**Kick-off: stainless steel servo motor for washdown machines**

Builders of food and packaging machines want a servo motor that they can hose down in place. Today they box in ordinary motors, and the boxes trap dirt and heat. We will sell a stainless steel servo motor from our catalogue, about 1,000 a year.

**Performance**
- 4.5 N m continuous up to 3,000 rpm, on an aluminium plate of 254 x 254 x 6.35 mm in air at 40 °C.
- 18 N m peak, and 6,000 rpm for short moves.
- 700 N radial at the middle of the shaft end, plus 200 N thrust toward the motor. Bearing life is 10,000 h at 3,000 rpm.

**It must fit**
- Face mount FT100: pilot 80 j6, 3 mm high, with four M6 holes on a 100 mm circle.
- Shaft end 19 k6, 40 mm long, plain, with an M6 centre hole.
- Our customers' 400 V drives, which give up to 25 A peak. Their feedback port supplies 7 to 12 V on two wires and expects digital position and winding temperature on the same pair.
- One cable, ending in an M23 x 1 coupling.

**Envelope**
- At most 250 mm behind the mounting face and 130 mm across.
- Rigid parts of the cable entry stay within 90 mm of the shaft axis.
- At most 12 kg.

**Washing**
- IP69K, with the shaft horizontal or pointing down. Expect a cold wash straight after a hot run.
- Exposed steel is smoother than Ra 0.8 µm. No outside screws or pockets on the motor's body where food can lodge.

**Money and shop**
- Factory cost is at most 1,100 euros, with new tooling written off over 3,000 motors.
- We build electric drives, with our own turning shop and winding room. The winding room has one needle winder, and its needle is 2.4 mm across.

---

**What the shaft and the plate ask for**

At 3,000 rpm, 4.5 N m is 4.5 × 314 = 1,400 W. There can be no fan, so all the loss leaves through the skin and the mounting face. Heat will decide more than torque.

The 700 N pull acts 20 mm in front of the face. I put the bearing centres 14 and 161 mm behind it, a span of 147 mm. The front bearing then carries 700 × 181/147 = 862 N and the rear one 162 N. A 6204 in front, with a catalogue capacity of about 12.7 kN, gives (12,700/862)³ million turns, or about 17,800 h at 3,000 rpm. The thrust, less the 70 N of the preload spring, is too small beside 862 N to change that. A 6203, with about 9.6 kN, is ample behind.

The shaft is 316 stainless. Its highest nominal bending stress is at the 19.5 mm undercut under the front bearing's rear edge: 22.9 N m there gives about 31 MPa, against a yield of about 200 MPa. As the shaft turns, fatigue governs: a notch factor of 3 makes it 94 MPa, against a fatigue limit of about 200 MPa.

**Getting heat out through steel**

The first layout I weigh is an ordinary aluminium motor inside a stainless can. The 130 mm limit has room for it, but the air gap between the two shells blocks the heat. I make the housing itself the skin: a 316 tube of 113 mm outside and 100 mm bore, with the stator bonded into it.

Stainless conducts roughly a tenth as well as aluminium, so the contact must be good. The tube is warmed, lowered over the stack and bonded at 150 °C. At that temperature it has outgrown the electrical steel by about 0.05 mm on diameter, so it stays shrunk on at every running temperature. Filled epoxy then carries heat from the rear end turns to the tube. The front ones give most of theirs to the stack, since a gap of 0.5 mm parts their resin from the cap.

More iron would run cooler. Using all 250 mm of length adds 25 mm of stack at about 0.065 kg/mm, or 1.6 kg, and takes the motor from 10.6 to 12.2 kg. Going to 130 mm across gives 10.6 × (130/113)² = 14 kg. Both break the mass limit. About 20 mm more stack would still fit, at 11.9 kg. I hold that in reserve and keep 248 sheets of 0.35 mm, 86.8 mm long.

Bearing friction also counts as heat. Rubbing seals would add an estimated 20 W, so both bearings have non-contact steel shields, and the shaft seal keeps the water out.

**Torque from twelve coils**

I wind one coil on each of twelve teeth. A distributed winding needs about 30 mm of overhang at each end where mine needs 13. That adds up to 34 mm, and only 25 mm is to spare.

Against twelve teeth I choose ten magnet poles. They cog 60 times a turn, where eight poles would give 24 coarser steps. Three rotor rows, each turned 2° further, split that 6° period in three.

Each coil has 30 turns of 1.2 mm wire, four in series a phase. I estimate 0.92 N m/A hot. At 6,000 rpm that is 0.92/√3 × 628 = 334 V between lines, and about 370 V with cold, stronger magnets. With 33 turns the cold figure passes 400 V. With 27, the estimated peak current of 22.5 A rises to the drive's 25 A. The slot mouth is 3.6 mm and the coils leave a 3 mm lane, so the 2.4 mm needle passes.

The magnets sit on sintered steel cores between pressed ribs, under a glass band. The running gap is (48 − 47.1)/2 = 0.45 mm. At 6,000 rpm a 9 g magnet pulls outward with about 76 N, which is 0.24 MPa on its bond, and the band backs that up. The cores are shrunk on with 0.03 mm of interference. The small key only clocks them.

**A motor that breathes**

After a hot run the rear cavity is at about 115 °C. Cooled to 20 °C, a sealed motor would lose 1 − 293/388 = 24% of its pressure and pull wash water past its seals. So the cable carries a vent tube, open in the rear cavity and under a membrane plug in the connector at the far end.

An M23 connector on the motor itself needs a snout of 31 mm, which reaches 53.5 + 31 = 84.5 mm from the axis. The rigid plug on it would then pass the 90 mm limit. A bought hygienic gland reaches 76.5 mm. It sits on a flat with sloped ends, where the wall is only 3.5 mm thick. That is about two threads of M25 x 1.5, so a brass nut inside the tube takes the thread. A flat 37 mm long would leave a corner only 1 mm wide between the gland's gasket and each ramp. I make it 42 mm, which leaves 3.5 mm. The rear ramp then ends 2 mm short of the cover's seal, and the wall between the flat and the cover's thread is 2.5 mm.

The housing has two joints, each with a blue silicone ring squeezed from 1.9 to 1.5 mm before metal meets metal. Outside screws are ruled out. Four M4 screws run inside, from the bearing plate to the front cap, through open notches behind the teeth. At about 2.4 kN each they give the front joint 4 × 2,400 × 0.12 × 0.053 m = 61 N m of friction, against 18 N m of peak torque. The rear cover screws on and has a shallow dome, so it sheds water when the shaft points down.

The shaft seal is a bought PTFE lip seal, flush with the pilot. A bore of 20 mm would need a thicker track, which would begin 35.5 mm from the shaft's tip and cut the 19 k6 seat short by 4.5 mm. I give the seal a 19 mm bore, so that the seat runs on under its lips. Such a seal may have to be made to order. Soft 316 would wear under it, so the seat must be hard-chromed, short of the undercut behind it, and then ground to k6. The model's shaft is still plain 316.

**Position, power and earth**

An optical encoder is a poor choice at 115 °C. I use a frameless resolver on the shaft's tail, and a board behind it that turns its signals into digital position. Its circuit isn't in the model yet. The board also reads a Pt1000 buried in the end turns. The phases reach a ring-shaped connection board by a plug through a window in the bearing plate. Earth has its own core and screw on that plate, and the braid ends in the gland.

**What 1,000 a year allows**

The cap, cover and tube are turned from 316 bar and hollow bar. Castings would need tools and then most of the same turning. Tools go where counts are high: a progressive die for 248,000 laminations, and a mould for 24,000 tooth insulators. To hold the tooling cost, one insulator serves both stator ends, one core serves all three rotor rows, and one seal serves both joints. The bearing plate is aluminium 6061, quick to cut and hidden from the wash.

**Building it and getting back in**

The stack is bonded, insulated, wound and soldered to its board, then the tube goes on and the resin is poured round a mandrel. The rotor is banded, magnetised and balanced. It joins the front bearing and cap, and a fixture guides it in from the front. Wave spring, bearing plate and tie screws follow from the rear, then shaft seal, resolver, gland, leads, feedback board and cover, and last the connector on the cable's far end.

With the cover off, finger and thumb turn the resolver through two windows in the hub, and a key reaches its clamp through holes in the board. The cover has no flats, so service needs a strap wrench. A potted winding can't be repaired. I accept both.

**Against the brief**

- 4.5 N m to 3,000 rpm: to be tested. I estimate a 98 K winding rise, inside class F by a small margin, and 115 °C round a board whose parts must be good for 125 °C. The board's own heat has to be worked out against those 10 K. If the winding runs too hot, the stack must grow by up to 20 mm, with fewer turns.
- 18 N m peak: to be tested; estimated at 18.1 N m with hot magnets. If it falls short, the stack must grow likewise.
- 6,000 rpm: not shown. The 370 V leaves 30 V, and the winding's voltage drop under load must be worked out, then tested. Lasting torque falls to about 2 N m at 5,000 rpm.
- Shaft loads: met, 94 MPa against about 200 MPa. Bearing life: 17,800 h by fatigue. Grease life is to be worked out and tested, since the rear bearing runs near 130 °C.
- FT100 face and M6 centre hole: met, pilot 80 j6 and 3 mm high, four M6 on 100 mm.
- Shaft end: met, 19 k6 over the full 40 mm from the face and 3 mm beyond it. It has no abutment, so it suits clamping hubs. The pilot takes up 3 mm of the length, so a hub of 36 mm clears the seal by 1 mm.
- Drive and feedback port: 22.5 A against 25 A by design. The feedback board's circuit must still be designed for the 7 to 12 V pair, then tested with the drive.
- One cable with M23 x 1: met.
- Length 224.7 of 250 mm, width 114 of 130 mm, cable entry 76.5 of 90 mm: met.
- Mass: met. The pieces add up to 2.9 + 1.7 + 3.6 + 1.0 + 1.4 = 10.6 kg, against 12 kg, and the specification carries that figure. The first motor must be weighed before the catalogue is printed.
- IP69K in both positions, the cold wash and Ra 0.8 µm: to be tested.
- No outside screws on the body: met. No pockets: missed, since the gland's flat still leaves a corner 3.5 mm wide between its gasket and each ramp. Before release a soiling and washing test must leave that corner clean. If it doesn't, the flat must grow again. With only 2 mm left before the cover's seal, the gland must then move forward, and its nut and the leads inside need a new layout. The model doesn't have that move.
- Winding needle: met, 2.4 mm in a 3 mm lane.
- 1,100 euros and tooling: not costed. Shared parts and bar stock serve them, but parts, labour and tooling must be priced before release.

design.py (build123d, millimetres) builds the pieces and their assembly, and ends with product, the parts list, where each made piece names the folder of its shop programs. Its other words: bodies: what moves as one, the first standing still; joins: how the copies of a body hold; joints: a tree, each at 0 in the pose drawn; cables: drawn only; order: each copy with the way it comes from, and how far; show: about six seconds of the product at work; stands: false if it is held, hung or bolted down; mounted: what a wall, door or bench holds; part_of: the larger machine; in_place: wound, tied or threaded where it sits; yearly: how many are made in a year; spec: the ratings, loads, sizes and flows of such a product; drives: what moves each axis; tools: tool points with their payload. Part 1 of 2:

FILE: design.py
"""Stainless washdown servo motor: 113 frame, 87 rotor, 12 teeth, 10 poles, digital resolver, one vented cable."""
import math

from build123d import *


# The motor's own z runs rearward along the shaft from the mounting face; its angles count from the gland.
# An outline is a list of (radius, z) corners; a third number rounds that corner.
AXIS_HEIGHT = 240
GLAND_DIP = 45
LEAD, THREAD_LEAD = 0.5, 0.7  # lead-in chamfers
SLIP = 0.1  # play of a large spigot, taken off the shaft
OVERSIZE = 0.08  # of the shaft seal's case and the contact insert, which are pressed in

# ---- outside
LENGTH = 224.7
BODY_D, EDGE_R = 113, 1.5
BAND_D, BAND_END, BLEND_END = 114, 21, 25
FACE_D, FACE_STEP = 109.5, 1  # the step takes the machine's flange O-ring
PILOT_D, PILOT_H = 80, 3  # IEC 60072 FT100, j6
MOUNT_CIRCLE, MOUNT_TURN, MOUNT_THREAD, MOUNT_DEPTH, MOUNT_SINK = 100, 45, 6, 12, 6.4
TUBE_START, TUBE_END = 40.5, 211
RIM_END, DOME_R = 221, 430  # the dome drains when the motor stands upright

# ---- housing joints: the metal lands meet when the seal is squeezed by a fifth
JOINT_GAP, SEAL_FREE, SEAL_HEEL, SEAL_BAND, LAND_D = 1.5, 1.9, 0.8, 0.8, 108.4
SPIGOT_D, SPIGOT_L = 105, 6
SEAL_NIP = 0.2  # the seal clings to its land, and goes on with the cap or cover
COVER_THREAD, COVER_PITCH, COVER_THREAD_L = 102, 1.5, 10
COVER_BORE, COVER_FLAT_D, COVER_WALL = 97, 40, 2.5
DOWEL_D, DOWEL_L, DOWEL_Z, DOWEL_HEAD_D, DOWEL_HEAD_H = 2, 1.8, 43.5, 3, 1.1  # its head stops on the spigot and keys the tube
NOTCH_W, NOTCH_TOP, NOTCH_END, NOTCH_R, NOTCH_LEAD = 3.1, 53.9, 45.5, 1, 0.25

# ---- bearings and shaft seal (bore, outside, width)
FRONT_BEARING, FRONT_BEARING_Z = (20, 47, 14), 7  # 6204, located
REAR_BEARING, REAR_BEARING_Z = (17, 40, 12), 155  # 6203, floating
SHAFT_SEAL = (19, 47, 7)
RETAINER_D, RETAINER_T, RETAINER_NIP = 64, 3, 0.2  # it stands clear of the hub, so it always clamps the front bearing's outer ring
RETAINER_CIRCLE, RETAINER_DEPTH = 55, 7
CREEP_RING, CREEP_GROOVE_D, CREEP_GROOVE_W = (39.5, 1.5), 42.5, 2  # an O-ring, squeezed by a sixth, keeps the floating ring from creeping
SHAFT_CLIP, SHAFT_GROOVE = (19, 24, 1.2), 1.3  # DIN 471 20
WAVE_ID, WAVE_OD, WAVE_T, WAVE_ROOM, WAVES = 33.5, 39, 0.4, 2, 4

# ---- front cap, inside
CAP_BORE, CAP_SHOULDER_D = 101, 41
POCKET_FLOOR, HUB_D, POCKET_D, POCKET_R = 4, 61, 100, 5.5
BOSS_INNER_D, BOSS_FROM, BOSS_TO = 83, -22, 8  # degrees about a mounting hole
TIE_CIRCLE, TIE_TURN, TIE_THREAD, TIE_L, TIE_HOLE, TIE_DEPTH = 92, 30, 4, 150, 4.5, 12.5

# ---- stator
TEETH = 12
STACK_Z, SHEETS, SHEET = 48, 248, 0.35
STATOR_D, STATOR_BORE, BOND = 100, 48, 0.05
TOOTH_W, TIP_BACK, TOOTH_ROOT, SLOT_R = 6, 26.2, 41.2, 0.6
SLOT_MOUTH = 3.6  # behind it the coils leave a lane of 3 down each slot, for a needle of 2.4
RIB_D = 97
LINER_T, LINER_LIP, LINER_OVER = 0.25, 2.2, 3  # the liner stands out of the stack at both ends and laps the insulators
WIRE, ENAMEL, WIRE_PITCH, LAYER_ROWS = 1.2, 0.06, 1.28, (11, 11, 7, 3)
COIL_RISE, CROSSOVER, TAIL, TAIL_X, TAIL_BEND = 3.1, 1.4, 16.2, 42.1, 1.5
FLANGE_H, FLANGE_T, INNER_FLANGE_W, OUTER_FLANGE_W, DRAFT = 13, 1.5, 10, 19.2, 0.75
SADDLE_WALL, PLINTH, POST_T, POST_W, GROOVE_FLOOR = 1.3, 3.4, 2.8, 3.7, 3.5
FOOT_X, FOOT_Y, FOOT_D, FOOT_L = 43, 7.5, 1.5, 2.5  # two feet locate each insulator in the yoke
PEG_D, PEG_H, PEG_HOLE = 1.8, 5, 2  # the pegs find the connection board before the coils' tails do
POTTING_BORE, POTTING_REAR, GATE_MARK = 48.4, 18, 0.1  # the resin covers the connection board and its solder joints
SENSOR_D, SENSOR_L, SENSOR_R, SENSOR_TURN, SENSOR_HOLE = 3, 14, 40, 255, 3.2
BOARD_T, RING_T, RING_ID, RING_OD, RING_NOTCH, TAIL_HOLE = 1.6, 2, 51, 95, 6, 1.7
HEADER_R, HEADER_TURN, HEADER_PITCH, HEADER_HOLE = 35, 75, 5.7, 1.8
HEADER_W, HEADER_H, POWER_PLUG_H = 13, 15, 23
VOLTS, PEAK_AMPS = 400, 22.5

# ---- rotor
POLES, ROWS, ROW_L, STAGGER = 10, 3, 29, 2  # three rows, each turned by a third of the cogging period
CORE_BORE, CORE_FLATS, CORE_RIBS, POCKET_PLAY, PUNCH_LAND = 22, 38.6, 41.8, 0.1, 0.2
MAGNET_W, MAGNET_T, MAGNET_GAP, BAND_T = 11, 4, 0.2, 0.25
KEY_W, KEY_L, KEYSEAT_DEPTH, KEYWAY_DEPTH = 4, 45, 2.5, 1.8  # DIN 6885 A 4 x 4 x 45; it only clocks the shrunk-on cores, and is small to keep the rotor in balance

# ---- shaft
SHAFT_D, SHAFT_L = 19, 40  # DIN 748's diameter, k6; the length counts from the mounting face
SHOULDER_Z = 4  # the k6 seat runs on under the shaft seal's lips, and has no abutment outside: the plain shaft takes clamping hubs up to 36 long
END_THREAD, END_DEPTH, END_SINK = 6, 16, 9  # DIN 332 centre hole, 60 degrees
K6, CORE_PRESS = 0.01, 0.03
CLIP_LAND_D = 19.94  # the land in front of the circlip; the bearing passes over it freely
COLLAR_D, NECK_D, STEP_D, TAIL_END = 26, 21.5, 14, 197
UNDERCUT_W, UNDERCUT = 1.5, 0.25
NUT_THREAD, NUT_PITCH, NUT_H, CENTRE_D = 8, 1, 6.8, 3
LOCK_WASHER = (8.4, 13, 0.8)

# ---- bearing plate and feedback
PLATE_Z, PLATE_T, PLATE_HUB_D, PLATE_WEB_D = 154, 6, 54, 30
WINDOW_W, WINDOW_FROM, WINDOW_R, LEAD_HOLE = 16, 27.5, 4.5, 10  # the plugs pass through
EARTH_R, EARTH_TURN, LUG_L, LUG_T, LUG_BARREL = 35, 275, 16, 0.8, 4.6
RESOLVER, RESOLVER_Z, RESOLVER_GAP_D = (9.52, 36.8, 16), 172, 20.5  # size 15
CLAMP_NIP, CLAMP_T, CLAMP_ID, CLAMP_OD, CLAMP_HOLE = 0.4, 2.5, 31, 53, 3.4  # the ring stands clear of the hub, so it always bears on the resolver
SCALLOP_R, SCALLOP_CIRCLE = 6, 49
HUB_CIRCLE, HUB_DEPTH, SPACER_H, CLAMP_TURN, SPACER_TURN = 45, 8, 12, 30, 60
THUMB_W, THUMB_DEPTH, THUMB_TURN, ACCESS_HOLE = 15, 10, 120, 4  # to set zero, finger and thumb turn the resolver, and a key reaches its clamp through the board
FEEDBACK_D, SOCKET_R, SOCKET_HOLE, SOCKET_H, PLUG_H, LEAD_RISE = 64, 25, 0.8, 6, 8, 7.5
DATA_SOCKET, RESOLVER_SOCKET, SENSOR_SOCKET = (0, 2, 2.5), (120, 6, 2), (SENSOR_TURN, 2, 2)  # angle, pins, pitch

# ---- gland; its own z rises from the seat
GLAND_Z, SEAT_H, SEAT_L = 185, 53.5, 42  # the flat ends in two ramps of 45 degrees, the rear one 2 short of the cover's seal
GLAND_D, GLAND_H, GLAND_FLATS, FLATS_FROM, FLATS_R, GLAND_TURN = 34.5, 21.5, 28, 13, 3, 50
CABLE_D, MOUTH_D, BUSH_H = 15, 18.5, 23
GASKET_D, GASKET_GAP, GASKET_FREE = 35, 1.2, 1.5
GLAND_THREAD, GLAND_PITCH, GLAND_HOLE, CAP_THREAD, CAP_PITCH = 25, 1.5, 25.2, 28, 1  # EN 60423 entry M25 x 1.5
SADDLE_NUT_D, SADDLE_NUT_H = 31, 6.5
NIPPLE_DOWN, NIPPLE_UP, NIPPLE_KEY, BUSH_D, BUSH_CONE, BUSH_NIP, BUSH_GRIP = 10, 10, 17, 22, 17, 0.9, 0.4
SHIELD_D, SHIELD_L = 20, 4

# ---- vented connector at the cable's far end; its own z falls from the gland's seat
CONNECTOR_AT = (194, -34)
CABLE_STRAIGHT, CABLE_DRIFT, LOOP_R = 116, 5.5, 60  # the cable hangs in a drip loop under the motor
BARREL_L, CHAMBER_D, PORT_DEPTH = 32, 16, 11.5
SNOUT_COLLAR_D, SNOUT_COLLAR_L, COLLAR_FLATS, SNOUT_D, SNOUT_L = 25, 3, 23, 22, 31
COUPLING_THREAD, COUPLING_L, ORING = 23, 12, (21, 1.5)  # M23 x 1 servo coupling; the mating nut's bore of 23.4 squeezes the O-ring by a fifth
INSERT_D, INSERT_L, INSERT_BACK = 18, 23, 4
PIN_CIRCLE, PIN_WALL, WELL_DEPTH, PIN_BACK, EARTH_LEAD = 11.4, 1.3, 11, 2.5, 2  # each pin stands back in a well of its own; earth makes first
SHELL_KEY_W, SHELL_KEY_TOP, SHELL_KEY_L = 2.1, 9.7, 9  # one keyway clocks the insert and the mating plug
SNAP_GROOVE_D, SNAP_GROOVE_W, SNAP_WIRE = 19.6, 1.8, 1.6  # DIN 7993 B 18; the groove's floor is square
VENT_Z, VENT_SEAT, VENT_SPOT, VENT_RAMP, VENT_THREAD, VENT_PITCH, VENT_FLATS = -19, 14.5, 21, 30, 12, 1.5, 17  # the seat's rim slopes, to drain

# ---- sizes that follow
STACK_L = SHEETS * SHEET
STACK_END = STACK_Z + STACK_L
ROTOR_L = ROWS * ROW_L
ROTOR_END = STACK_Z + ROTOR_L
KEY_Z = STACK_Z + ROTOR_L / 2
ROW_TURN = 3 * 360 / POLES + STAGGER
MAGNET_D = CORE_FLATS + 2 * MAGNET_T
HALF_PITCH = math.radians(180 / TEETH)
RING_Z = STACK_END + FLANGE_H
FRONT_BEARING_END = FRONT_BEARING_Z + FRONT_BEARING[2]
REAR_BEARING_END = REAR_BEARING_Z + REAR_BEARING[2]
CAP_FLOOR = FRONT_BEARING_END - RETAINER_NIP
RESOLVER_END = RESOLVER_Z + RESOLVER[2]
HUB_END = RESOLVER_END - CLAMP_NIP
PLATE_BACK = PLATE_Z + PLATE_T
FEEDBACK_Z = HUB_END + SPACER_H
COVER_START = TUBE_END - COVER_THREAD_L
SPIGOT_END = TUBE_START + SPIGOT_L
SNOUT_END = -BARREL_L - SNOUT_L
TOOTH_ANGLES = [360 / TEETH * k for k in range(TEETH)]
SLOT_ANGLES = [a + 180 / TEETH for a in TOOTH_ANGLES]
TIE_ANGLES = [TIE_TURN + 90 * k for k in range(4)]
MOUNT_ANGLES = [MOUNT_TURN + 90 * k for k in range(4)]
RETAINER_ANGLES = [90 * k for k in range(4)]
CLAMP_ANGLES = [CLAMP_TURN + 120 * k for k in range(3)]
SPACER_ANGLES = [SPACER_TURN + a for a in CLAMP_ANGLES]
UP = (Align.CENTER, Align.CENTER, Align.MIN)
DOWN = (Align.CENTER, Align.CENTER, Align.MAX)


def polar(radius, angle):
    return radius * math.cos(math.radians(angle)), radius * math.sin(math.radians(angle))


def rounded(corners, plane=Plane.XZ):
    """The sketch inside an outline."""
    with BuildSketch() as sketch:
        Polygon(*[c[:2] for c in corners], align=None)
        for x, y, radius in (c for c in corners if len(c) == 3):
            fillet(sketch.vertices().sort_by_distance((x, y, 0))[0], radius)
    return plane * sketch.sketch


def ring(bore, outside, z0, z1):
    return rounded([(bore / 2, z0), (outside / 2, z0), (outside / 2, z1), (bore / 2, z1)])


def drill_depth(pitch, depth):
    return depth + 3 * pitch


def tapped(thread, pitch, depth, sink=None, angle=90):
    """Half section of a blind tapped hole below z = 0, with its countersink and the drill's point."""
    core, drilled, sink = (thread - pitch) / 2, drill_depth(pitch, depth), sink or thread + 0.4
    return [(0, 0), (sink / 2, 0), (thread / 2, (thread - sink) / 2 / math.tan(math.radians(angle / 2))), (thread / 2, -depth), (core, -depth), (core, -drilled), (0, -drilled - core * math.tan(math.radians(20)))]


def bit(corners):
    """The solid that a hole of this half section takes away."""
    with BuildPart() as hole:
        revolve(rounded(corners), Axis.Z)
    return hole.part


# ================================================================ housing
CAP_FRONT = [(SHAFT_SEAL[1] / 2 + 0.3, -PILOT_H), (PILOT_D / 2, -PILOT_H, 0.8), (PILOT_D / 2, 0, 0.4), (FACE_D / 2, 0, 0.3), (FACE_D / 2, FACE_STEP, 0.4), (BAND_D / 2, FACE_STEP, EDGE_R)]
CAP_BACK = [(BAND_D / 2, BAND_END, 10), (BODY_D / 2, BLEND_END, 10), (BODY_D / 2, TUBE_START - JOINT_GAP), (LAND_D / 2, TUBE_START - JOINT_GAP), (LAND_D / 2, TUBE_START, 0.3),
            ((SPIGOT_D - SLIP) / 2, TUBE_START), ((SPIGOT_D - SLIP) / 2, SPIGOT_END - LEAD), ((SPIGOT_D - SLIP) / 2 - LEAD, SPIGOT_END)]
CAP_INSIDE = [(CAP_BORE / 2 + 0.3, SPIGOT_END), (CAP_BORE / 2, SPIGOT_END - 0.3), (CAP_BORE / 2, CAP_FLOOR),
              (FRONT_BEARING[1] / 2 + LEAD, CAP_FLOOR), (FRONT_BEARING[1] / 2, CAP_FLOOR - LEAD), (FRONT_BEARING[1] / 2, FRONT_BEARING_Z), (CAP_SHOULDER_D / 2, FRONT_BEARING_Z)]
CAP_SEAL_BORE = [(CAP_SHOULDER_D / 2, SHAFT_SEAL[2] - PILOT_H), (SHAFT_SEAL[1] / 2, SHAFT_SEAL[2] - PILOT_H), (SHAFT_SEAL[1] / 2, 0.8 - PILOT_H)]


def cap_pocket():
    """The room that lightens the cap, between the bearing hub and four screw bosses."""
    with BuildSketch() as pocket:
        Circle(POCKET_D / 2)
        with PolarLocations(0, 4, MOUNT_TURN):
            Polygon((0, 0), polar(BODY_D, BOSS_FROM), polar(BODY_D, BOSS_TO), align=None, mode=Mode.SUBTRACT)
        Circle(BOSS_INNER_D / 2)
        fillet(pocket.vertices().filter_by(lambda v: abs(math.hypot(v.X, v.Y) - POCKET_D / 2) < 0.01), POCKET_R)
        Circle(HUB_D / 2, mode=Mode.SUBTRACT)
    return pocket.sketch


def make_front_cap():
    with BuildPart() as cap:
        revolve(rounded(CAP_FRONT + CAP_BACK + CAP_INSIDE + CAP_SEAL_BORE), Axis.Z)
        extrude(Plane.XY.offset(POCKET_FLOOR) * cap_pocket(), CAP_FLOOR - POCKET_FLOOR, dir=(0, 0, 1), mode=Mode.SUBTRACT)
        with PolarLocations(MOUNT_CIRCLE / 2, 4, MOUNT_TURN):
            add(bit(tapped(MOUNT_THREAD, 1, MOUNT_DEPTH, MOUNT_SINK)), rotation=(180, 0, 0), mode=Mode.SUBTRACT)
        with Locations((0, 0, CAP_FLOOR)), PolarLocations(TIE_CIRCLE / 2, 4, TIE_TURN):
            add(bit(tapped(TIE_THREAD, 0.7, TIE_DEPTH)), mode=Mode.SUBTRACT)
        with Locations((0, 0, CAP_FLOOR)), PolarLocations(RETAINER_CIRCLE / 2, 4):
            add(bit(tapped(3, 0.5, RETAINER_DEPTH)), mode=Mode.SUBTRACT)
        with Locations((SPIGOT_D / 2, 0, DOWEL_Z)):
            Cylinder(DOWEL_D / 2, 10, rotation=(0, 90, 0), mode=Mode.SUBTRACT)
    return cap.part


def make_bearing_retainer():
    with BuildPart() as retainer:
        with BuildSketch():
            Circle(RETAINER_D / 2)
            Circle(CAP_SHOULDER_D / 2, mode=Mode.SUBTRACT)
            with PolarLocations(RETAINER_CIRCLE / 2, 4):
                Circle(CLAMP_HOLE / 2, mode=Mode.SUBTRACT)
        extrude(amount=RETAINER_T)
    return retainer.part


TUBE_FRONT_BORE = [(SPIGOT_D / 2 + 0.3, TUBE_START), (SPIGOT_D / 2, TUBE_START + 0.3), (SPIGOT_D / 2, SPIGOT_END + LEAD), (STATOR_D / 2 + LEAD, SPIGOT_END + LEAD), (STATOR_D / 2, SPIGOT_END + 2 * LEAD),
                   (STATOR_D / 2, STACK_END), (RIB_D / 2, STACK_END)]
TUBE_REAR_BORE = [(RIB_D / 2, PLATE_Z), (STATOR_D / 2, PLATE_Z), (STATOR_D / 2, COVER_START - 2), (COVER_THREAD / 2, COVER_START - 2), (COVER_THREAD / 2, TUBE_END - 0.3), (COVER_THREAD / 2 + 0.3, TUBE_END)]
STATOR_UNDERCUT, TUBE_RELIEF = (STATOR_D + 1, STACK_END - 2, STACK_END), (COVER_THREAD + 0.4, COVER_START - 2, COVER_START + 1)  # diameter, from, to
SEAT_RAMP = BODY_D / 2 - SEAT_H


def make_housing():
    with BuildPart() as tube:
        revolve(rounded(TUBE_FRONT_BORE + TUBE_REAR_BORE + [(BODY_D / 2, TUBE_END), (BODY_D / 2, TUBE_START)]), Axis.Z)
        for groove in (STATOR_UNDERCUT, TUBE_RELIEF):
            revolve(ring(RIB_D, *groove), Axis.Z, mode=Mode.SUBTRACT)
        with BuildSketch(Plane.XZ):  # the gland's flat seat
            with Locations((SEAT_H, GLAND_Z)):
                Polygon((0, SEAT_L / 2), (0, -SEAT_L / 2), (2 * SEAT_RAMP, -SEAT_L / 2 - 2 * SEAT_RAMP), (2 * SEAT_RAMP, SEAT_L / 2 + 2 * SEAT_RAMP), align=None)
        extrude(amount=BODY_D / 2, both=True, mode=Mode.SUBTRACT)
        with Locations((SEAT_H, 0, GLAND_Z)):
            Cylinder(GLAND_HOLE / 2, 16, rotation=(0, 90, 0), mode=Mode.SUBTRACT)
        for lead, depth, taper in ((0, NOTCH_END - TUBE_START, 0), (NOTCH_LEAD, NOTCH_LEAD, 45)):  # the notch for the cap's dowel, and its lead-in
            with BuildSketch(Plane.XY.offset(TUBE_START)):
                with Locations((NOTCH_TOP + lead, 0)):
                    RectangleRounded(2 * NOTCH_W, NOTCH_W + 2 * lead, NOTCH_R + lead, align=(Align.MAX, Align.CENTER))
            extrude(amount=depth, taper=taper, mode=Mode.SUBTRACT)
    return tube.part


COVER_CEILING = LENGTH - COVER_WALL - 0.7
COVER_OUTSIDE = [(COVER_THREAD / 2 - 1, COVER_START), (COVER_THREAD / 2, COVER_START + 1), (COVER_THREAD / 2, TUBE_END), (LAND_D / 2 - 0.3, TUBE_END), (LAND_D / 2, TUBE_END + 0.3),
                 (LAND_D / 2, TUBE_END + JOINT_GAP), (BODY_D / 2, TUBE_END + JOINT_GAP)]
COVER_RELIEF = (COVER_THREAD - 2, TUBE_END - 2.5, TUBE_END)
COVER_INSIDE = [(COVER_FLAT_D / 2, COVER_CEILING), (COVER_BORE / 2, RIM_END - 1.5, 2), (COVER_BORE / 2, COVER_START + 0.3), (COVER_BORE / 2 + 0.3, COVER_START)]


def cover_section():
    with BuildSketch() as section:
        with BuildLine():
            Polyline((0, LENGTH), (0, COVER_CEILING), *[c[:2] for c in COVER_INSIDE + COVER_OUTSIDE], (BODY_D / 2, RIM_END))
            RadiusArc((0, LENGTH), (BODY_D / 2, RIM_END), DOME_R)
        make_face()
        fillet(section.vertices().sort_by_distance((BODY_D / 2, RIM_END, 0))[0], EDGE_R)
        fillet(section.vertices().sort_by_distance((*COVER_INSIDE[1][:2], 0))[0], COVER_INSIDE[1][2])
    return section.sketch


def make_rear_cover():
    with BuildPart() as cover:
        revolve(Plane.XZ * cover_section(), Axis.Z)
        revolve(ring(COVER_RELIEF[0], BODY_D, *COVER_RELIEF[1:]), Axis.Z, mode=Mode.SUBTRACT)
    return cover.part


SEAL_FACE = [(LAND_D / 2 - SEAL_NIP + 0.1, SEAL_HEEL / 2), (BODY_D / 2 - 0.1 - SEAL_BAND, SEAL_FREE / 2), (BODY_D / 2 - 0.1, SEAL_FREE / 2)]
JOINT_SEAL = [(LAND_D / 2 - SEAL_NIP, 0), *[(r, -z) for r, z in SEAL_FACE], (BODY_D / 2 + 0.05, 0), *SEAL_FACE[::-1]]


def make_joint_seal():
    """At its free thickness."""
    with BuildPart() as seal:
        revolve(rounded(JOINT_SEAL), Axis.Z)
    return seal.part


PLATE_D = STATOR_D - SLIP
POCKET_END = REAR_BEARING_END + WAVE_ROOM
FLOAT_D, RESOLVER_SEAT = REAR_BEARING[1] + 0.02, RESOLVER[1] + 0.04
PLATE_RIM = [(PLATE_D / 2 - LEAD, PLATE_Z), (PLATE_D / 2, PLATE_Z + LEAD), (PLATE_D / 2, PLATE_BACK - LEAD)]
PLATE_HUB = [(PLATE_D / 2 - LEAD, PLATE_BACK), (PLATE_HUB_D / 2, PLATE_BACK, 0.5), (PLATE_HUB_D / 2, HUB_END - LEAD), (PLATE_HUB_D / 2 - LEAD, HUB_END)]
PLATE_REAR_BORE = [(RESOLVER_SEAT / 2 + LEAD, HUB_END), (RESOLVER_SEAT / 2, HUB_END - LEAD), (RESOLVER_SEAT / 2, RESOLVER_Z), (PLATE_WEB_D / 2, RESOLVER_Z)]
PLATE_FRONT_BORE = [(PLATE_WEB_D / 2, POCKET_END), (FLOAT_D / 2, POCKET_END), (FLOAT_D / 2, PLATE_Z + LEAD), (FLOAT_D / 2 + LEAD, PLATE_Z)]
CREEP_Z = REAR_BEARING_Z + REAR_BEARING[2] / 2
CREEP_GROOVE = (CREEP_GROOVE_D, CREEP_Z - CREEP_GROOVE_W / 2, CREEP_Z + CREEP_GROOVE_W / 2)


def make_bearing_plate():
    with BuildPart() as plate:
        revolve(rounded(PLATE_RIM + PLATE_HUB + PLATE_REAR_BORE + PLATE_FRONT_BORE), Axis.Z)
        revolve(ring(PLATE_WEB_D, *CREEP_GROOVE), Axis.Z, mode=Mode.SUBTRACT)
        with BuildSketch(Plane.XY.offset(PLATE_Z)):
            with PolarLocations(TIE_CIRCLE / 2, 4, TIE_TURN):
                Circle(TIE_HOLE / 2)
            with PolarLocations(WINDOW_FROM, 1, HEADER_TURN):
                RectangleRounded(2 * WINDOW_W, WINDOW_W, WINDOW_R, align=(Align.MIN, Align.CENTER))
            with Locations(polar(SENSOR_R, SENSOR_TURN)):
                Circle(LEAD_HOLE / 2)
            with Locations(polar(EARTH_R, EARTH_TURN)):
                Circle(4 / 2)  # M4, for the earth screw
        extrude(amount=PLATE_T, mode=Mode.SUBTRACT)
        with Locations((0, 0, HUB_END)):
            with PolarLocations(HUB_CIRCLE / 2, 6, CLAMP_TURN):
                add(bit(tapped(3, 0.5, HUB_DEPTH)), mode=Mode.SUBTRACT)
            Box(2 * PLATE_HUB_D, THUMB_W, THUMB_DEPTH, rotation=(0, 0, THUMB_TURN), align=DOWN, mode=Mode.SUBTRACT)
    return plate.part


def clamp_outline():
    with BuildSketch() as outline:
        Circle(CLAMP_OD / 2)
        with PolarLocations(SCALLOP_CIRCLE / 2, 3, SPACER_TURN):
            Circle(SCALLOP_R, mode=Mode.SUBTRACT)
        fillet(outline.vertices().filter_by(lambda v: abs(v.Y) > 0.01), 1)
    return outline.sketch


def make_grommet():
    with BuildPart() as grommet:
        revolve(ring(LEAD_HOLE - 2, LEAD_HOLE + 2, -1, PLATE_T + 1), Axis.Z)
        revolve(ring(LEAD_HOLE, LEAD_HOLE + 2, 0, PLATE_T), Axis.Z, mode=Mode.SUBTRACT)
    return grommet.part


def make_clamp_ring():
    with BuildPart() as clamp:
        with BuildSketch():
            add(clamp_outline())
            Circle(CLAMP_ID / 2, mode=Mode.SUBTRACT)
            with PolarLocations(HUB_CIRCLE / 2, 3):
                Circle(CLAMP_HOLE / 2, mode=Mode.SUBTRACT)
        extrude(amount=CLAMP_T)
    return clamp.part


# ================================================================ stator
def beside_tooth(along, across):
    """A point given from a tooth's centre line, as seen from the next slot's."""
    return along * math.cos(HALF_PITCH) + across * math.sin(HALF_PITCH), along * math.sin(HALF_PITCH) - across * math.cos(HALF_PITCH)


def half_slot(inset, mouth):
    """Lip, tip corner and root corner of a slot about x, moved in by inset; the lip ends at mouth from the middle."""
    tip, flank = TIP_BACK + inset, TOOTH_W / 2 + inset
    lip = (tip * math.sin(HALF_PITCH) - mouth) / math.cos(HALF_PITCH)
    return [beside_tooth(tip, lip), (*beside_tooth(tip, flank), SLOT_R - inset), (*beside_tooth(TOOTH_ROOT - inset, flank), SLOT_R - inset)]


def whole_slot(half, inset):
    """Both halves; the slot's floor lies square to each tooth, and comes to a ridge between them."""
    return half + [((TOOTH_ROOT - inset) / math.cos(HALF_PITCH), 0, SLOT_R - inset)] + [(c[0], -c[1], *c[2:]) for c in half[::-1]]


SLOT = whole_slot([(STATOR_BORE / 2 - 2, SLOT_MOUTH / 2)] + half_slot(0, SLOT_MOUTH / 2), 0)
FEET = [(FOOT_X, FOOT_Y), (FOOT_X, -FOOT_Y)]
FOOT_HOLE = FOOT_D + 0.1


def tie_notch():
    with BuildSketch() as notch:
        with Locations(((TIE_CIRCLE - TIE_HOLE) / 2, 0)):
            SlotOverall(2 * TIE_HOLE, TIE_HOLE, align=(Align.MIN, Align.CENTER))
    return notch.sketch


def make_lamination():
    """The tie screws lie in four of the twelve notches behind the teeth, with no iron outside them, so they link no flux. The other eight lead the resin."""
    with BuildPart() as sheet:
        with BuildSketch():
            Circle((STATOR_D - BOND) / 2)
            Circle(STATOR_BORE / 2, mode=Mode.SUBTRACT)
            with PolarLocations(0, TEETH, SLOT_ANGLES[0]):
                add(rounded(SLOT, Plane.XY), mode=Mode.SUBTRACT)
            with PolarLocations(0, TEETH):
                add(tie_notch(), mode=Mode.SUBTRACT)
                with Locations(*FEET):
                    Circle(FOOT_HOLE / 2, mode=Mode.SUBTRACT)
        extrude(amount=SHEET)
    return sheet.part


LINER_L = STACK_L + 2 * LINER_OVER


def liner_line(inset):
    """One face of the slot liner, from lip to lip."""
    return whole_slot(half_slot(inset, beside_tooth(TIP_BACK + inset, TOOTH_W / 2 + LINER_LIP)[1]), inset)


def make_slot_liner():
    with BuildPart() as liner:
        extrude(rounded(liner_line(0) + liner_line(LINER_T)[::-1], Plane.XY), LINER_L, dir=(0, 0, 1))
    return liner.part


def row_x(row):
    return TOOTH_ROOT - LINER_T - WIRE_PITCH * (row + 0.5)


def layer_y(layer):
    return TOOTH_W / 2 + LINER_T + WIRE_PITCH * (layer + 0.5)


WIRE_D = WIRE + ENAMEL
TAILS = [(TAIL_X, layer_y(0)), (TAIL_X, -layer_y(3))]  # start and finish
TAIL_HOLES = [(x - 0.1, y) for x, y in TAILS]  # a tail can stray only inward, out of its groove
PEG = (TAIL_X + 0.4, layer_y(3))
JOG = math.acos(1 - (TAIL_X - row_x(0)) / 2 / TAIL_BEND)
JOG_RISE = 2 * TAIL_BEND * math.sin(JOG)


def saddle(half_width):
    """Half a round on a drafted plinth, across the tooth."""
    radius = half_width - PLINTH * math.tan(math.radians(DRAFT))
    with BuildSketch() as section:
        with BuildLine():
            Polyline((-radius, PLINTH), (-half_width, 0), (half_width, 0), (radius, PLINTH))
            ThreePointArc((radius, PLINTH), (0, PLINTH + radius - 0.03), (-radius, PLINTH))
        make_face()
    return section.sketch


def saddle_hollow():
    with BuildPart() as hollow:
        extrude(Plane.YZ.offset(TIP_BACK) * saddle(TOOTH_W / 2 - SADDLE_WALL), TOOTH_ROOT - TIP_BACK, dir=(1, 0, 0))
        with BuildSketch():
            with Locations((TIP_BACK, 0)):
                Rectangle(TOOTH_ROOT - TIP_BACK, TOOTH_W, align=(Align.MIN, Align.CENTER))
        extrude(amount=FLANGE_H, taper=DRAFT, mode=Mode.INTERSECT)
    return hollow.part


def outer_flange():
    """The flange with its two posts: each holds one of the coil's tails, and the wider one also carries the peg."""
    end, inner = OUTER_FLANGE_W / 2, TAILS[0][1] - POST_W / 2
    near, far = TOOTH_ROOT + FLANGE_T, TOOTH_ROOT + POST_T
    return [(TOOTH_ROOT, end), (TOOTH_ROOT, -end), (far, -end), (far, POST_W - end), (near, POST_W - end), (near, inner), (far, inner), (far, end)]


def make_tooth_insulator():
    """Stands on a tooth's end, x outward, with the tooth's own outline, so that the liners lie against its sides. At the rear the tails are laid into its two grooves."""
    with BuildPart() as insulator:
        with BuildSketch():
            with Locations((TIP_BACK - FLANGE_T / 2, 0)):
                Rectangle(FLANGE_T, INNER_FLANGE_W)
            Polygon(*outer_flange(), align=None)
        extrude(amount=FLANGE_H, taper=DRAFT)
        fillet(insulator.edges().filter_by(lambda edge: abs((edge % 0).Z) > 0.9), 0.4)
        extrude(Plane.YZ.offset(TIP_BACK - 0.5) * saddle(TOOTH_W / 2), TOOTH_ROOT - TIP_BACK + 1, dir=(1, 0, 0))
        add(saddle_hollow(), mode=Mode.SUBTRACT)
        with BuildSketch(Plane.XY.offset(GROOVE_FLOOR)):
            with Locations(*[(x + WIRE_D / 2, y) for x, y in TAILS]):
                SlotOverall(3 * WIRE_D, WIRE_D, align=(Align.MAX, Align.CENTER))
        extrude(amount=FLANGE_H, taper=-0.5, mode=Mode.SUBTRACT)
        with Locations((*PEG, FLANGE_H)):
            add(bit([(0, 0), (PEG_D / 2, 0), (PEG_D / 2 - 0.04, PEG_H - 1), (PEG_D / 4, PEG_H), (0, PEG_H)]))
        with Locations(*FEET):
            add(bit([(0, 0), (0, -FOOT_L), (FOOT_D / 2 - 0.3, -FOOT_L), (FOOT_D / 2, 0.5 - FOOT_L), (FOOT_D / 2, 0)]))
    return insulator.part


def coil_sides():
    """Where the wire passes through the two slots, in winding order: 30 turns in four layers, which shorten toward the slot's floor."""
    first, _, third, fourth = LAYER_ROWS
    turns = [(row, 0, 0) for row in range(first - 1)] + [(first - 1, 0, 1)] + [(row, 1, 1) for row in range(first - 2, 0, -1)] + [(0, 1, 2)]
    turns += [(row, 2, 2) for row in range(1, third)] + [(row, 3, 3) for row in range(fourth - 1, -1, -1)]
    return [(row_x(row), y) for row, out, back in turns for y in (layer_y(out), -layer_y(back))]


def coil_path():
    """The wire's middle from the start tail to the finish tail. Past the liner each tail steps outward into its groove; one end turn crosses over the third layer."""
    sides = coil_sides()
    low, high = STACK_L + LINER_OVER, STACK_L + LINER_OVER + JOG_RISE
    middle = lambda y: ((TAIL_X + row_x(0)) / 2, y, (low + high) / 2)
    with BuildLine() as wire:
        Line((*TAILS[0], STACK_L + TAIL), (*TAILS[0], high))
        step = TangentArc((*TAILS[0], high), middle(TAILS[0][1]), tangent=(0, 0, -1))
        TangentArc(step @ 1, (*sides[0], low), tangent=step % 1)
        z = low
        for k, (side, after) in enumerate(zip(sides, sides[1:])):
            end = STACK_L + COIL_RISE + CROSSOVER * (abs(after[0] - side[0]) > 2 * WIRE_PITCH) if k % 2 else -COIL_RISE
            Line((*side, z), (*side, end))
            TangentArc((*side, end), (*after, end), tangent=(0, 0, 1 if k % 2 else -1))
            z = end
        Line((*sides[-1], z), (*sides[-1], low))
        step = TangentArc((*sides[-1], low), middle(TAILS[1][1]), tangent=(0, 0, 1))
        TangentArc(step @ 1, (*TAILS[1], high), tangent=step % 1)
        Line((*TAILS[1], high), (*TAILS[1], STACK_L + TAIL))
    return wire.wire()


def make_coil():
    with BuildPart() as coil:
        with BuildSketch(Plane((*TAILS[0], STACK_L + TAIL))):
            Circle(WIRE_D / 2)
        sweep(path=coil_path())
    return coil.part


def wound_tooth():
    """The room that one coil and its two insulators take."""
    with BuildPart() as room:
        for layer, start in ((1, TIP_BACK), *[(k, row_x(LAYER_ROWS[k] - 0.5)) for k in (2, 3)]):
            with BuildSketch(Plane.YZ.offset(start)):
                with Locations((0, STACK_L / 2)):
                    SlotCenterToCenter(STACK_L + 2 * COIL_RISE, 2 * layer_y(layer + 0.5), rotation=90)
            extrude(amount=TOOTH_ROOT - start)
        with BuildSketch(Plane.XY.offset(STACK_L + COIL_RISE)):
            with Locations((row_x(LAYER_ROWS[2] - 0.5), 0)):
                Polygon((0, -layer_y(2.5)), (3 * WIRE_PITCH, -layer_y(2.5)), (5 * WIRE_PITCH, layer_y(3.6)), (3 * WIRE_PITCH, layer_y(3.6)), (0, 0), align=None)
        extrude(amount=FLANGE_H - COIL_RISE)
        with BuildSketch(Plane.XY.offset(-FLANGE_H)):
            with Locations((TIP_BACK, 0)):
                Rectangle(2 * FLANGE_T, INNER_FLANGE_W, align=(Align.MAX, Align.CENTER))
            with Locations((TOOTH_ROOT, 0)):
                Rectangle(POST_T + GATE_MARK, OUTER_FLANGE_W, align=(Align.MIN, Align.CENTER))
        extrude(amount=STACK_L + 2 * FLANGE_H)
        with Locations((0, 0, STACK_L + FLANGE_H + RING_T)):
            with Locations(*TAIL_HOLES):
                Cylinder(TAIL_HOLE / 2, TAIL - FLANGE_H - RING_T + 0.2, align=UP)
            with Locations(PEG):
                Cylinder(PEG_D / 2, PEG_H - RING_T, align=UP)
    return room.part


def make_potting():
    """Resin round both sets of end turns and the connection board, joined through the slots; z = 0 at the stack's front."""
    # It also runs between the turns, through the slots' mouths and along the stack's free notches
    top = STACK_L + POTTING_REAR
    with BuildPart() as resin:
        revolve(ring(POTTING_BORE, STATOR_D, -FLANGE_H, 0), Axis.Z)
        revolve(ring(POTTING_BORE, RIB_D, STACK_L, top), Axis.Z)
        with BuildSketch():
            with PolarLocations(0, TEETH, SLOT_ANGLES[0]):
                add(rounded(liner_line(LINER_T), Plane.XY))
        extrude(amount=STACK_L, dir=(0, 0, 1))
        with PolarLocations(0, TEETH):
            add(wound_tooth(), mode=Mode.SUBTRACT)
        with Locations((0, 0, -LINER_OVER)), PolarLocations(0, TEETH, SLOT_ANGLES[0]):
            add(make_slot_liner(), mode=Mode.SUBTRACT)
        revolve(ring(RING_ID, RING_OD, STACK_L + FLANGE_H, STACK_L + FLANGE_H + RING_T), Axis.Z, mode=Mode.SUBTRACT)
        with BuildSketch(Plane.XY.offset(-FLANGE_H)):
            with PolarLocations(0, 4, TIE_TURN):
                add(tie_notch())
        extrude(amount=FLANGE_H + top, mode=Mode.SUBTRACT)
        with Locations((0, 0, top)):
            with PolarLocations(SENSOR_R, 1, SENSOR_TURN):
                Cylinder(SENSOR_D / 2, SENSOR_L, align=DOWN, mode=Mode.SUBTRACT)
            with PolarLocations(HEADER_R, 1, HEADER_TURN):
                Box(HEADER_W, HEADER_W, POTTING_REAR - FLANGE_H, align=DOWN, mode=Mode.SUBTRACT)
                with Locations(*HEADER_PINS):
                    Cylinder(HEADER_HOLE / 2, POTTING_REAR - FLANGE_H + 1.5, align=DOWN, mode=Mode.SUBTRACT)
    return resin.part


HEADER_PINS = [(x * HEADER_PITCH / 2, y * HEADER_PITCH / 2) for x, y in ((-1, -1), (-1, 1), (1, 1), (1, -1))]  # U, V, W, spare


def make_connection_board():
    with BuildPart() as board:
        with BuildSketch():
            Circle(RING_OD / 2)
            Circle(RING_ID / 2, mode=Mode.SUBTRACT)
            with PolarLocations(TIE_CIRCLE / 2 + 0.5, 4, TIE_TURN):
                Circle(RING_NOTCH / 2, mode=Mode.SUBTRACT)
            with PolarLocations(0, TEETH):
                with Locations(*TAIL_HOLES):
                    Circle(TAIL_HOLE / 2, mode=Mode.SUBTRACT)
                with Locations(PEG):
                    Circle(PEG_HOLE / 2, mode=Mode.SUBTRACT)
            with PolarLocations(HEADER_R, 1, HEADER_TURN), Locations(*HEADER_PINS):
                Circle(HEADER_HOLE / 2, mode=Mode.SUBTRACT)
            with Locations(polar(SENSOR_R, SENSOR_TURN)):
                Circle(SENSOR_HOLE / 2, mode=Mode.SUBTRACT)
        extrude(amount=RING_T)
    return board.part


def make_temperature_sensor():
    with BuildPart() as sensor:
        Cylinder(SENSOR_D / 2, SENSOR_L, align=DOWN)
    return sensor.part


# ================================================================ rotor
FRONT_SEAT, REAR_SEAT, CORE_SEAT, RESOLVER_PIN = FRONT_BEARING[0] + K6, REAR_BEARING[0] + K6, CORE_BORE + CORE_PRESS, RESOLVER[0] - K6
THREAD_START, CLIP_LAND_END = RESOLVER_END - LEAD, FRONT_BEARING_Z - SHAFT_GROOVE / 2
SHAFT_FRONT = [((SHAFT_D + K6) / 2 - LEAD, -SHAFT_L), ((SHAFT_D + K6) / 2, LEAD - SHAFT_L), ((SHAFT_D + K6) / 2, SHOULDER_Z), (CLIP_LAND_D / 2 - 0.2, SHOULDER_Z), (CLIP_LAND_D / 2, SHOULDER_Z + 0.6),
               (CLIP_LAND_D / 2, CLIP_LAND_END), (FRONT_SEAT / 2, CLIP_LAND_END), (FRONT_SEAT / 2, FRONT_BEARING_END), (COLLAR_D / 2, FRONT_BEARING_END)]
SHAFT_REAR = [(COLLAR_D / 2, STACK_Z), (CORE_SEAT / 2, STACK_Z), (CORE_SEAT / 2, ROTOR_END), (NECK_D / 2, ROTOR_END + 1), (NECK_D / 2, REAR_BEARING_Z), (REAR_SEAT / 2, REAR_BEARING_Z),
              (REAR_SEAT / 2, REAR_BEARING_END), (REAR_SEAT / 2 - LEAD, REAR_BEARING_END + 1), (STEP_D / 2, REAR_BEARING_END + 1), (STEP_D / 2, RESOLVER_Z), (RESOLVER_PIN / 2, RESOLVER_Z),
              (RESOLVER_PIN / 2, THREAD_START - 0.3), (RESOLVER_PIN / 2 - 0.3, THREAD_START), (NUT_THREAD / 2, THREAD_START), (NUT_THREAD / 2, TAIL_END - THREAD_LEAD), (NUT_THREAD / 2 - THREAD_LEAD, TAIL_END)]
# Root diameter, from, to: undercuts at the ground shoulders, the circlip's groove and the thread's relief
FRONT_GROOVES = [(SHAFT_D - 2 * UNDERCUT, SHOULDER_Z - 1, SHOULDER_Z), (SHAFT_CLIP[0], FRONT_BEARING_Z - SHAFT_GROOVE, FRONT_BEARING_Z), (FRONT_BEARING[0] - 2 * UNDERCUT, FRONT_BEARING_END - UNDERCUT_W, FRONT_BEARING_END)]
REAR_GROOVES = [(d - 2 * UNDERCUT, z, z + UNDERCUT_W) for d, z in ((CORE_BORE, STACK_Z), (REAR_BEARING[0], REAR_BEARING_Z), (RESOLVER[0], RESOLVER_Z))] + [(NUT_THREAD - 1.4, THREAD_START, THREAD_START + UNDERCUT_W)]


def make_shaft():
    with BuildPart() as shaft:
        revolve(rounded([(0, -SHAFT_L)] + SHAFT_FRONT + SHAFT_REAR + [(CENTRE_D / 2, TAIL_END), (0, TAIL_END - CENTRE_D / 2 / math.tan(math.radians(30)))]), Axis.Z)
        for root, z0, z1 in FRONT_GROOVES + REAR_GROOVES:
            revolve(ring(root, COLLAR_D + 1, z0, z1), Axis.Z, mode=Mode.SUBTRACT)
        with Locations((0, 0, -SHAFT_L)):
            add(bit(tapped(END_THREAD, 1, END_DEPTH, END_SINK, 60)), rotation=(180, 0, 0), mode=Mode.SUBTRACT)
        with Locations((CORE_BORE / 2 - KEYSEAT_DEPTH, 0, KEY_Z)):
            add(make_key(0), mode=Mode.SUBTRACT)
    return shaft.part


def make_key(edge=0.3):
    with BuildPart() as key:
        with BuildSketch(Plane.YZ):
            SlotOverall(KEY_L, KEY_W, rotation=90)
        extrude(amount=KEY_W)
        if edge:
            chamfer(key.faces().filter_by(Axis.X).edges(), edge)
    return key.part


CORE_MOUTH = [(0, 0), (CORE_BORE / 2 + PUNCH_LAND + 2 * LEAD, 0), (CORE_BORE / 2 + PUNCH_LAND, LEAD), (CORE_BORE / 2, LEAD)]
CORE_HOLLOW = CORE_MOUTH + [(r, ROW_L - z) for r, z in CORE_MOUTH[::-1]]


def core_outline():
    with BuildSketch() as outline:
        RegularPolygon(CORE_RIBS / 2, POLES, major_radius=False)
        with PolarLocations(CORE_FLATS / 2, POLES):
            Rectangle(MAGNET_T, MAGNET_W + POCKET_PLAY, align=(Align.MIN, Align.CENTER), mode=Mode.SUBTRACT)
        fillet(outline.vertices(), 0.25)
    return outline.sketch


def keyways():
    with BuildSketch() as ways:
        with PolarLocations(0, ROWS, 0, -ROWS * ROW_TURN):
            RectangleRounded(CORE_BORE / 2 + KEYWAY_DEPTH, KEY_W + 0.03, 0.25, align=(Align.MIN, Align.CENTER))
    return ways.sketch


def make_rotor_core():
    """One row: ribs place the ten magnets. Each row takes the key in another of the three keyways, which sets the stagger."""
    with BuildPart() as core:
        extrude(core_outline(), ROW_L, dir=(0, 0, 1))
        revolve(rounded(CORE_HOLLOW), Axis.Z, mode=Mode.SUBTRACT)
        extrude(keyways(), ROW_L, dir=(0, 0, 1), mode=Mode.SUBTRACT)
    return core.part


def make_magnet():
    with BuildPart() as magnet:
        with BuildSketch(Plane.XY.offset(MAGNET_GAP / 2)):
            Circle(MAGNET_D / 2)
            with Locations((CORE_FLATS / 2, 0)):
                Rectangle(2 * MAGNET_T, MAGNET_W, align=(Align.MIN, Align.CENTER), mode=Mode.INTERSECT)
        extrude(amount=ROW_L - MAGNET_GAP)
        chamfer(magnet.edges().filter_by(Axis.Z).group_by(Axis.X)[0], 0.25)
    return magnet.part


def make_rotor_band():
    with BuildPart() as band:
        revolve(ring(MAGNET_D, MAGNET_D + 2 * BAND_T, 0, ROTOR_L), Axis.Z)
    return band.part


# ================================================================ bearings, clips, shaft seal, resolver
def ball_row(bore, outside, width, play=0):
    """The room in which the balls run; they hold the two rings together."""
    with BuildSketch(Plane.XZ) as row:
        with Locations(((bore + outside) / 4, width / 2)):
            Circle(0.15 * (outside - bore) + play)
    return row.sketch


def make_inner_ring(bore, outside, width):
    with BuildPart() as inner:
        revolve(ring(bore, bore + 0.32 * (outside - bore), 0, width), Axis.Z)
        chamfer(inner.edges().filter_by(GeomType.CIRCLE).group_by(SortBy.RADIUS)[0], 0.6)
        revolve(ball_row(bore, outside, width, 0.05), Axis.Z, mode=Mode.SUBTRACT)
    return inner.part


def make_outer_ring(bore, outside, width):
    """With its balls and both shields."""
    with BuildPart() as outer:
        revolve(ring(bore + 0.32 * (outside - bore) + 0.1, outside, 0, width), Axis.Z)
        for z in (0, width - 0.3):
            revolve(ring(bore, outside - 0.3 * (outside - bore), z, z + 0.3), Axis.Z, mode=Mode.SUBTRACT)
        chamfer(outer.edges().filter_by(GeomType.CIRCLE).group_by(SortBy.RADIUS)[-1], 0.6)
        revolve(ball_row(bore, outside, width), Axis.Z)
    return outer.part


def make_circlip(bore, outside, thickness, eye_circle, gap):
    with BuildPart() as clip:
        with BuildSketch():
            Circle(outside / 2)
            Circle(bore / 2, mode=Mode.SUBTRACT)
            eyes = [(math.sqrt((eye_circle / 2) ** 2 - (gap / 2 + 2) ** 2), side * (gap / 2 + 2)) for side in (1, -1)]
            with Locations(*eyes):
                Circle(2)
                Circle(1, mode=Mode.SUBTRACT)
            Rectangle(outside, gap - 0.4, align=(Align.MIN, Align.CENTER), mode=Mode.SUBTRACT)
        extrude(amount=thickness)
    return clip.part


def make_wave_spring():
    """Drawn 0.15 into each seat, as it presses the floating bearing forward."""
    swing, steps = (WAVE_ROOM - WAVE_T) / 2 + 0.15, 8 * WAVES
    with BuildPart() as spring:
        for k in range(steps):
            with BuildSketch(Plane((0, 0, WAVE_ROOM / 2 + swing * math.cos(2 * math.pi * WAVES * k / steps)), (*polar(1, 355 * k / (steps - 1)), 0), (*polar(1, 355 * k / (steps - 1) - 90), 0))):
                with Locations(((WAVE_ID + WAVE_OD) / 4, 0)):
                    Rectangle((WAVE_OD - WAVE_ID) / 2, WAVE_T)
        loft()
    return spring.part


def make_shaft_seal():
    """A closed stainless face outward, two PTFE lips as they lie on the shaft."""
    bore, outside, width = SHAFT_SEAL
    lip, rim = (bore + K6) / 2, (outside + OVERSIZE) / 2
    with BuildPart() as seal:
        revolve(rounded([(lip, 0.5), (lip + 0.3, 0.5), (lip + 0.3, 0), (rim - 0.3, 0), (rim, 0.3), (rim, width - LEAD), (rim - LEAD, width), (rim - 2, width), (rim - 2, 4), (lip + 2, 4), (lip + 0.7, 5.5), (lip, 5.5), (lip, 4.5),
                         (lip + 1.5, 2.5), (lip + 1.5, 2), (lip, 1)]), Axis.Z)
    return seal.part


def make_resolver_stator():
    with BuildPart() as stator:
        revolve(ring(RESOLVER_GAP_D, RESOLVER[1], 0, RESOLVER[2]), Axis.Z)
        chamfer(stator.edges().filter_by(GeomType.CIRCLE).group_by(SortBy.RADIUS)[-1], LEAD)
    return stator.part


def make_resolver_rotor():
    with BuildPart() as rotor:
        revolve(ring(RESOLVER[0], RESOLVER_GAP_D - 0.6, 0, RESOLVER[2]), Axis.Z)
        chamfer(rotor.edges().filter_by(GeomType.CIRCLE), 0.3)
    return rotor.part


# ================================================================ feedback board, plugs and screws
def pin_row(pins, pitch):
    return [(0, (k - (pins - 1) / 2) * pitch) for k in range(pins)]


def make_feedback_board():
    with BuildPart() as board:
        with BuildSketch():
            Circle(FEEDBACK_D / 2)
            with PolarLocations(HUB_CIRCLE / 2, 3, SPACER_ANGLES[0]):
                Circle(3.2 / 2, mode=Mode.SUBTRACT)
            with PolarLocations(HUB_CIRCLE / 2, 3, CLAMP_TURN):
                Circle(ACCESS_HOLE / 2, mode=Mode.SUBTRACT)
            for angle, pins, pitch in (DATA_SOCKET, RESOLVER_SOCKET, SENSOR_SOCKET):
                with PolarLocations(SOCKET_R, 1, angle), Locations(*pin_row(pins, pitch)):
                    Circle(SOCKET_HOLE / 2, mode=Mode.SUBTRACT)
        extrude(amount=BOARD_T)
    return board.part

def make_socket(pins, pitch):
    """A shrouded header with a keyway in one wall."""
    with BuildPart() as socket:
        Box(2.25 * pitch, (pins + 1) * pitch, SOCKET_H, align=UP)
        with Locations((0, 0, 1.5)):
            Box(2.25 * pitch - 1.2, (pins + 1) * pitch - 1.2, SOCKET_H, align=UP, mode=Mode.SUBTRACT)
        with Locations((pitch, 0, 1.5)):
            Box(pitch, pitch, SOCKET_H, align=UP, mode=Mode.SUBTRACT)
        with Locations(*pin_row(pins, pitch)):
            Cylinder(0.35, BOARD_T + 1.5, align=DOWN)
    return socket.part


def make_plug(pins, pitch):
    with BuildPart() as plug:
        with Locations((0, 0, 1.5)):
            Box(2.25 * pitch - 1.2, (pins + 1) * pitch - 1.2, PLUG_H - 1.5, align=UP)
        with Locations((0.75 * pitch, 0, 1.5)):
            Box(0.75 * pitch, pitch - 0.2, PLUG_H - 1.5, align=UP)
        with Locations((0, 0, PLUG_H)):
            Box(2.25 * pitch, (pins + 1) * pitch, 1, align=DOWN)
    return plug.part


def power_towers(size):
    """Four contact towers; one is round, which keys the plug."""
    with BuildSketch() as towers:
        with Locations(*HEADER_PINS[:3]):
            Rectangle(size, size)
        with Locations(HEADER_PINS[3]):
            Circle(size / 2)
    return towers.sketch


def make_power_header():
    with BuildPart() as header:
        with BuildSketch():
            RectangleRounded(HEADER_W, HEADER_W, 1.5)
        extrude(amount=HEADER_H)
        extrude(Plane.XY.offset(3) * power_towers(4.8), HEADER_H, mode=Mode.SUBTRACT)
        with Locations(*HEADER_PINS):
            Cylinder(0.8, RING_T + 1.5, align=DOWN)
    return header.part


def make_power_plug():
    with BuildPart() as plug:
        with BuildSketch(Plane.XY.offset(HEADER_H)):
            RectangleRounded(HEADER_W - 1, HEADER_W - 1, 1)
        extrude(amount=POWER_PLUG_H - HEADER_H)
        extrude(Plane.XY.offset(3) * power_towers(4.8), HEADER_H - 3)
    return plug.part


def make_earth_lug():
    with BuildPart() as lug:
        with BuildSketch():
            Circle(4)
            Rectangle(LUG_L - 6, LUG_BARREL - 1, align=(Align.MIN, Align.CENTER))
            Circle(4.3 / 2, mode=Mode.SUBTRACT)
        extrude(amount=LUG_T)
        with Locations((LUG_L, 0, LUG_BARREL / 2 + 0.1)):
            Cylinder(LUG_BARREL / 2, 8, rotation=(0, -90, 0), align=UP)
    return lug.part


def make_washer(bore, outside, thickness):
    with BuildPart() as washer:
        revolve(ring(bore, outside, 0, thickness), Axis.Z)
    return washer.part


def make_cap_screw(thread, length, head, key):
    with BuildPart() as screw:
        Cylinder(head / 2, thread, align=UP)
        chamfer(screw.edges().sort_by(Axis.Z)[-1], thread / 10)
        Cylinder(thread / 2, length, align=DOWN)
        chamfer(screw.edges().sort_by(Axis.Z)[0], 0.12 * thread)
        with BuildSketch(Plane.XY.offset(thread)):
            RegularPolygon(key / 2, 6, major_radius=False)
        extrude(amount=-0.55 * thread, mode=Mode.SUBTRACT)
    return screw.part


def make_resolver_nut():
    with BuildPart() as nut:
        with BuildSketch():
            RegularPolygon(13 / 2, 6, major_radius=False)
        extrude(amount=NUT_H)
        revolve(rounded([(NUT_THREAD / 2, 0), (6.5, 0), (7.6, 0.85), (7.6, NUT_H - 0.85), (6.5, NUT_H), (NUT_THREAD / 2, NUT_H)]), Axis.Z, mode=Mode.INTERSECT)
    return nut.part


def make_spacer():
    with BuildPart() as spacer:
        with BuildSketch():
            RegularPolygon(5.5 / 2, 6, major_radius=False)
        extrude(amount=SPACER_H)
        Cylinder(1.5, 6, align=DOWN)
        with Locations((0, 0, SPACER_H)):
            Cylinder(1.5, 7, align=DOWN, mode=Mode.SUBTRACT)
    return spacer.part


DOWEL_SHANK = DOWEL_D + 0.02
DOWEL = [(DOWEL_SHANK / 2 - 0.2, -DOWEL_L), (DOWEL_SHANK / 2, 0.3 - DOWEL_L), (DOWEL_SHANK / 2, 0), (DOWEL_HEAD_D / 2, 0), (DOWEL_HEAD_D / 2, DOWEL_HEAD_H - 0.3), (DOWEL_HEAD_D / 2 - 0.3, DOWEL_HEAD_H)]


def make_dowel():
    with BuildPart() as dowel:
        revolve(rounded([(0, -DOWEL_L), *DOWEL, (0, DOWEL_HEAD_H)]), Axis.Z)
    return dowel.part


# ================================================================ gland and vented connector
NIPPLE_RELIEF = (GLAND_THREAD - 1.4, -GLAND_PITCH, 0)
NIPPLE_OUTSIDE = [(GLAND_THREAD / 2 - THREAD_LEAD, -NIPPLE_DOWN), (GLAND_THREAD / 2, THREAD_LEAD - NIPPLE_DOWN), (GLAND_THREAD / 2, 0), (CAP_THREAD / 2, 0),
                  (CAP_THREAD / 2, NIPPLE_UP - THREAD_LEAD), (CAP_THREAD / 2 - THREAD_LEAD, NIPPLE_UP)]
NIPPLE_BORE = [(SHIELD_D / 2 + 0.3, NIPPLE_UP), (SHIELD_D / 2, NIPPLE_UP - 0.3), (SHIELD_D / 2, NIPPLE_UP - SHIELD_L), (NIPPLE_KEY / 2, NIPPLE_UP - SHIELD_L), (NIPPLE_KEY / 2, -NIPPLE_DOWN)]


def make_gland_body():
    """A double nipple that the nut hides. A hexagon key screws it into the saddle nut, until its shoulder bears on the seat; its top stops the nut, which sets both seals' squeeze."""
    with BuildPart() as body:
        revolve(rounded(NIPPLE_OUTSIDE + NIPPLE_BORE), Axis.Z)
        revolve(ring(NIPPLE_RELIEF[0], GLAND_D, *NIPPLE_RELIEF[1:]), Axis.Z, mode=Mode.SUBTRACT)
        with BuildSketch(Plane.XY.offset(-NIPPLE_DOWN)):
            RegularPolygon(NIPPLE_KEY / 2 + 0.05, 6, major_radius=False)
        extrude(amount=NIPPLE_DOWN + NIPPLE_UP, mode=Mode.SUBTRACT)
    return body.part


SADDLE_NUT = [(SADDLE_NUT_D / 2 - LEAD, 0), (SADDLE_NUT_D / 2, LEAD), (SADDLE_NUT_D / 2, SADDLE_NUT_H)]
SADDLE_NUT_BORE = [(GLAND_THREAD / 2, SADDLE_NUT_H), (GLAND_THREAD / 2, 0.3), (GLAND_THREAD / 2 + 0.3, 0)]


def make_saddle_nut():
    """The gland's locknut. Its back is curved about x to the tube's bore, so it can't turn, and the wall is clamped between it and the gland."""
    with BuildPart() as nut:
        revolve(rounded(SADDLE_NUT + SADDLE_NUT_BORE), Axis.Z)
        with Locations((0, 0, SADDLE_NUT_H - STATOR_D / 2)):
            Cylinder(STATOR_D / 2, 2 * SADDLE_NUT_D, rotation=(0, 90, 0), mode=Mode.INTERSECT)
    return nut.part


BUSH_NECK = BUSH_CONE + (BUSH_D - MOUTH_D) / 2
NUT_RELIEF = (CAP_THREAD + 0.4, NIPPLE_UP - 2, NIPPLE_UP)
NUT_OUTSIDE = [(GLAND_D / 2, GASKET_GAP), (GLAND_D / 2, 5, 3), (16.7, 7.5, 3), (16.7, 11, 3), (15.4, 14.5, 3), (15.4, GLAND_H - 1.3, EDGE_R), (MOUTH_D / 2 + 1, GLAND_H)]
NUT_BORE = [(MOUTH_D / 2, GLAND_H), (MOUTH_D / 2, BUSH_NECK), (BUSH_D / 2, BUSH_CONE), (BUSH_D / 2, NUT_RELIEF[2]), (CAP_THREAD / 2, NUT_RELIEF[2]),
            (CAP_THREAD / 2, GASKET_GAP + 0.3), (CAP_THREAD / 2 + 0.3, GASKET_GAP)]
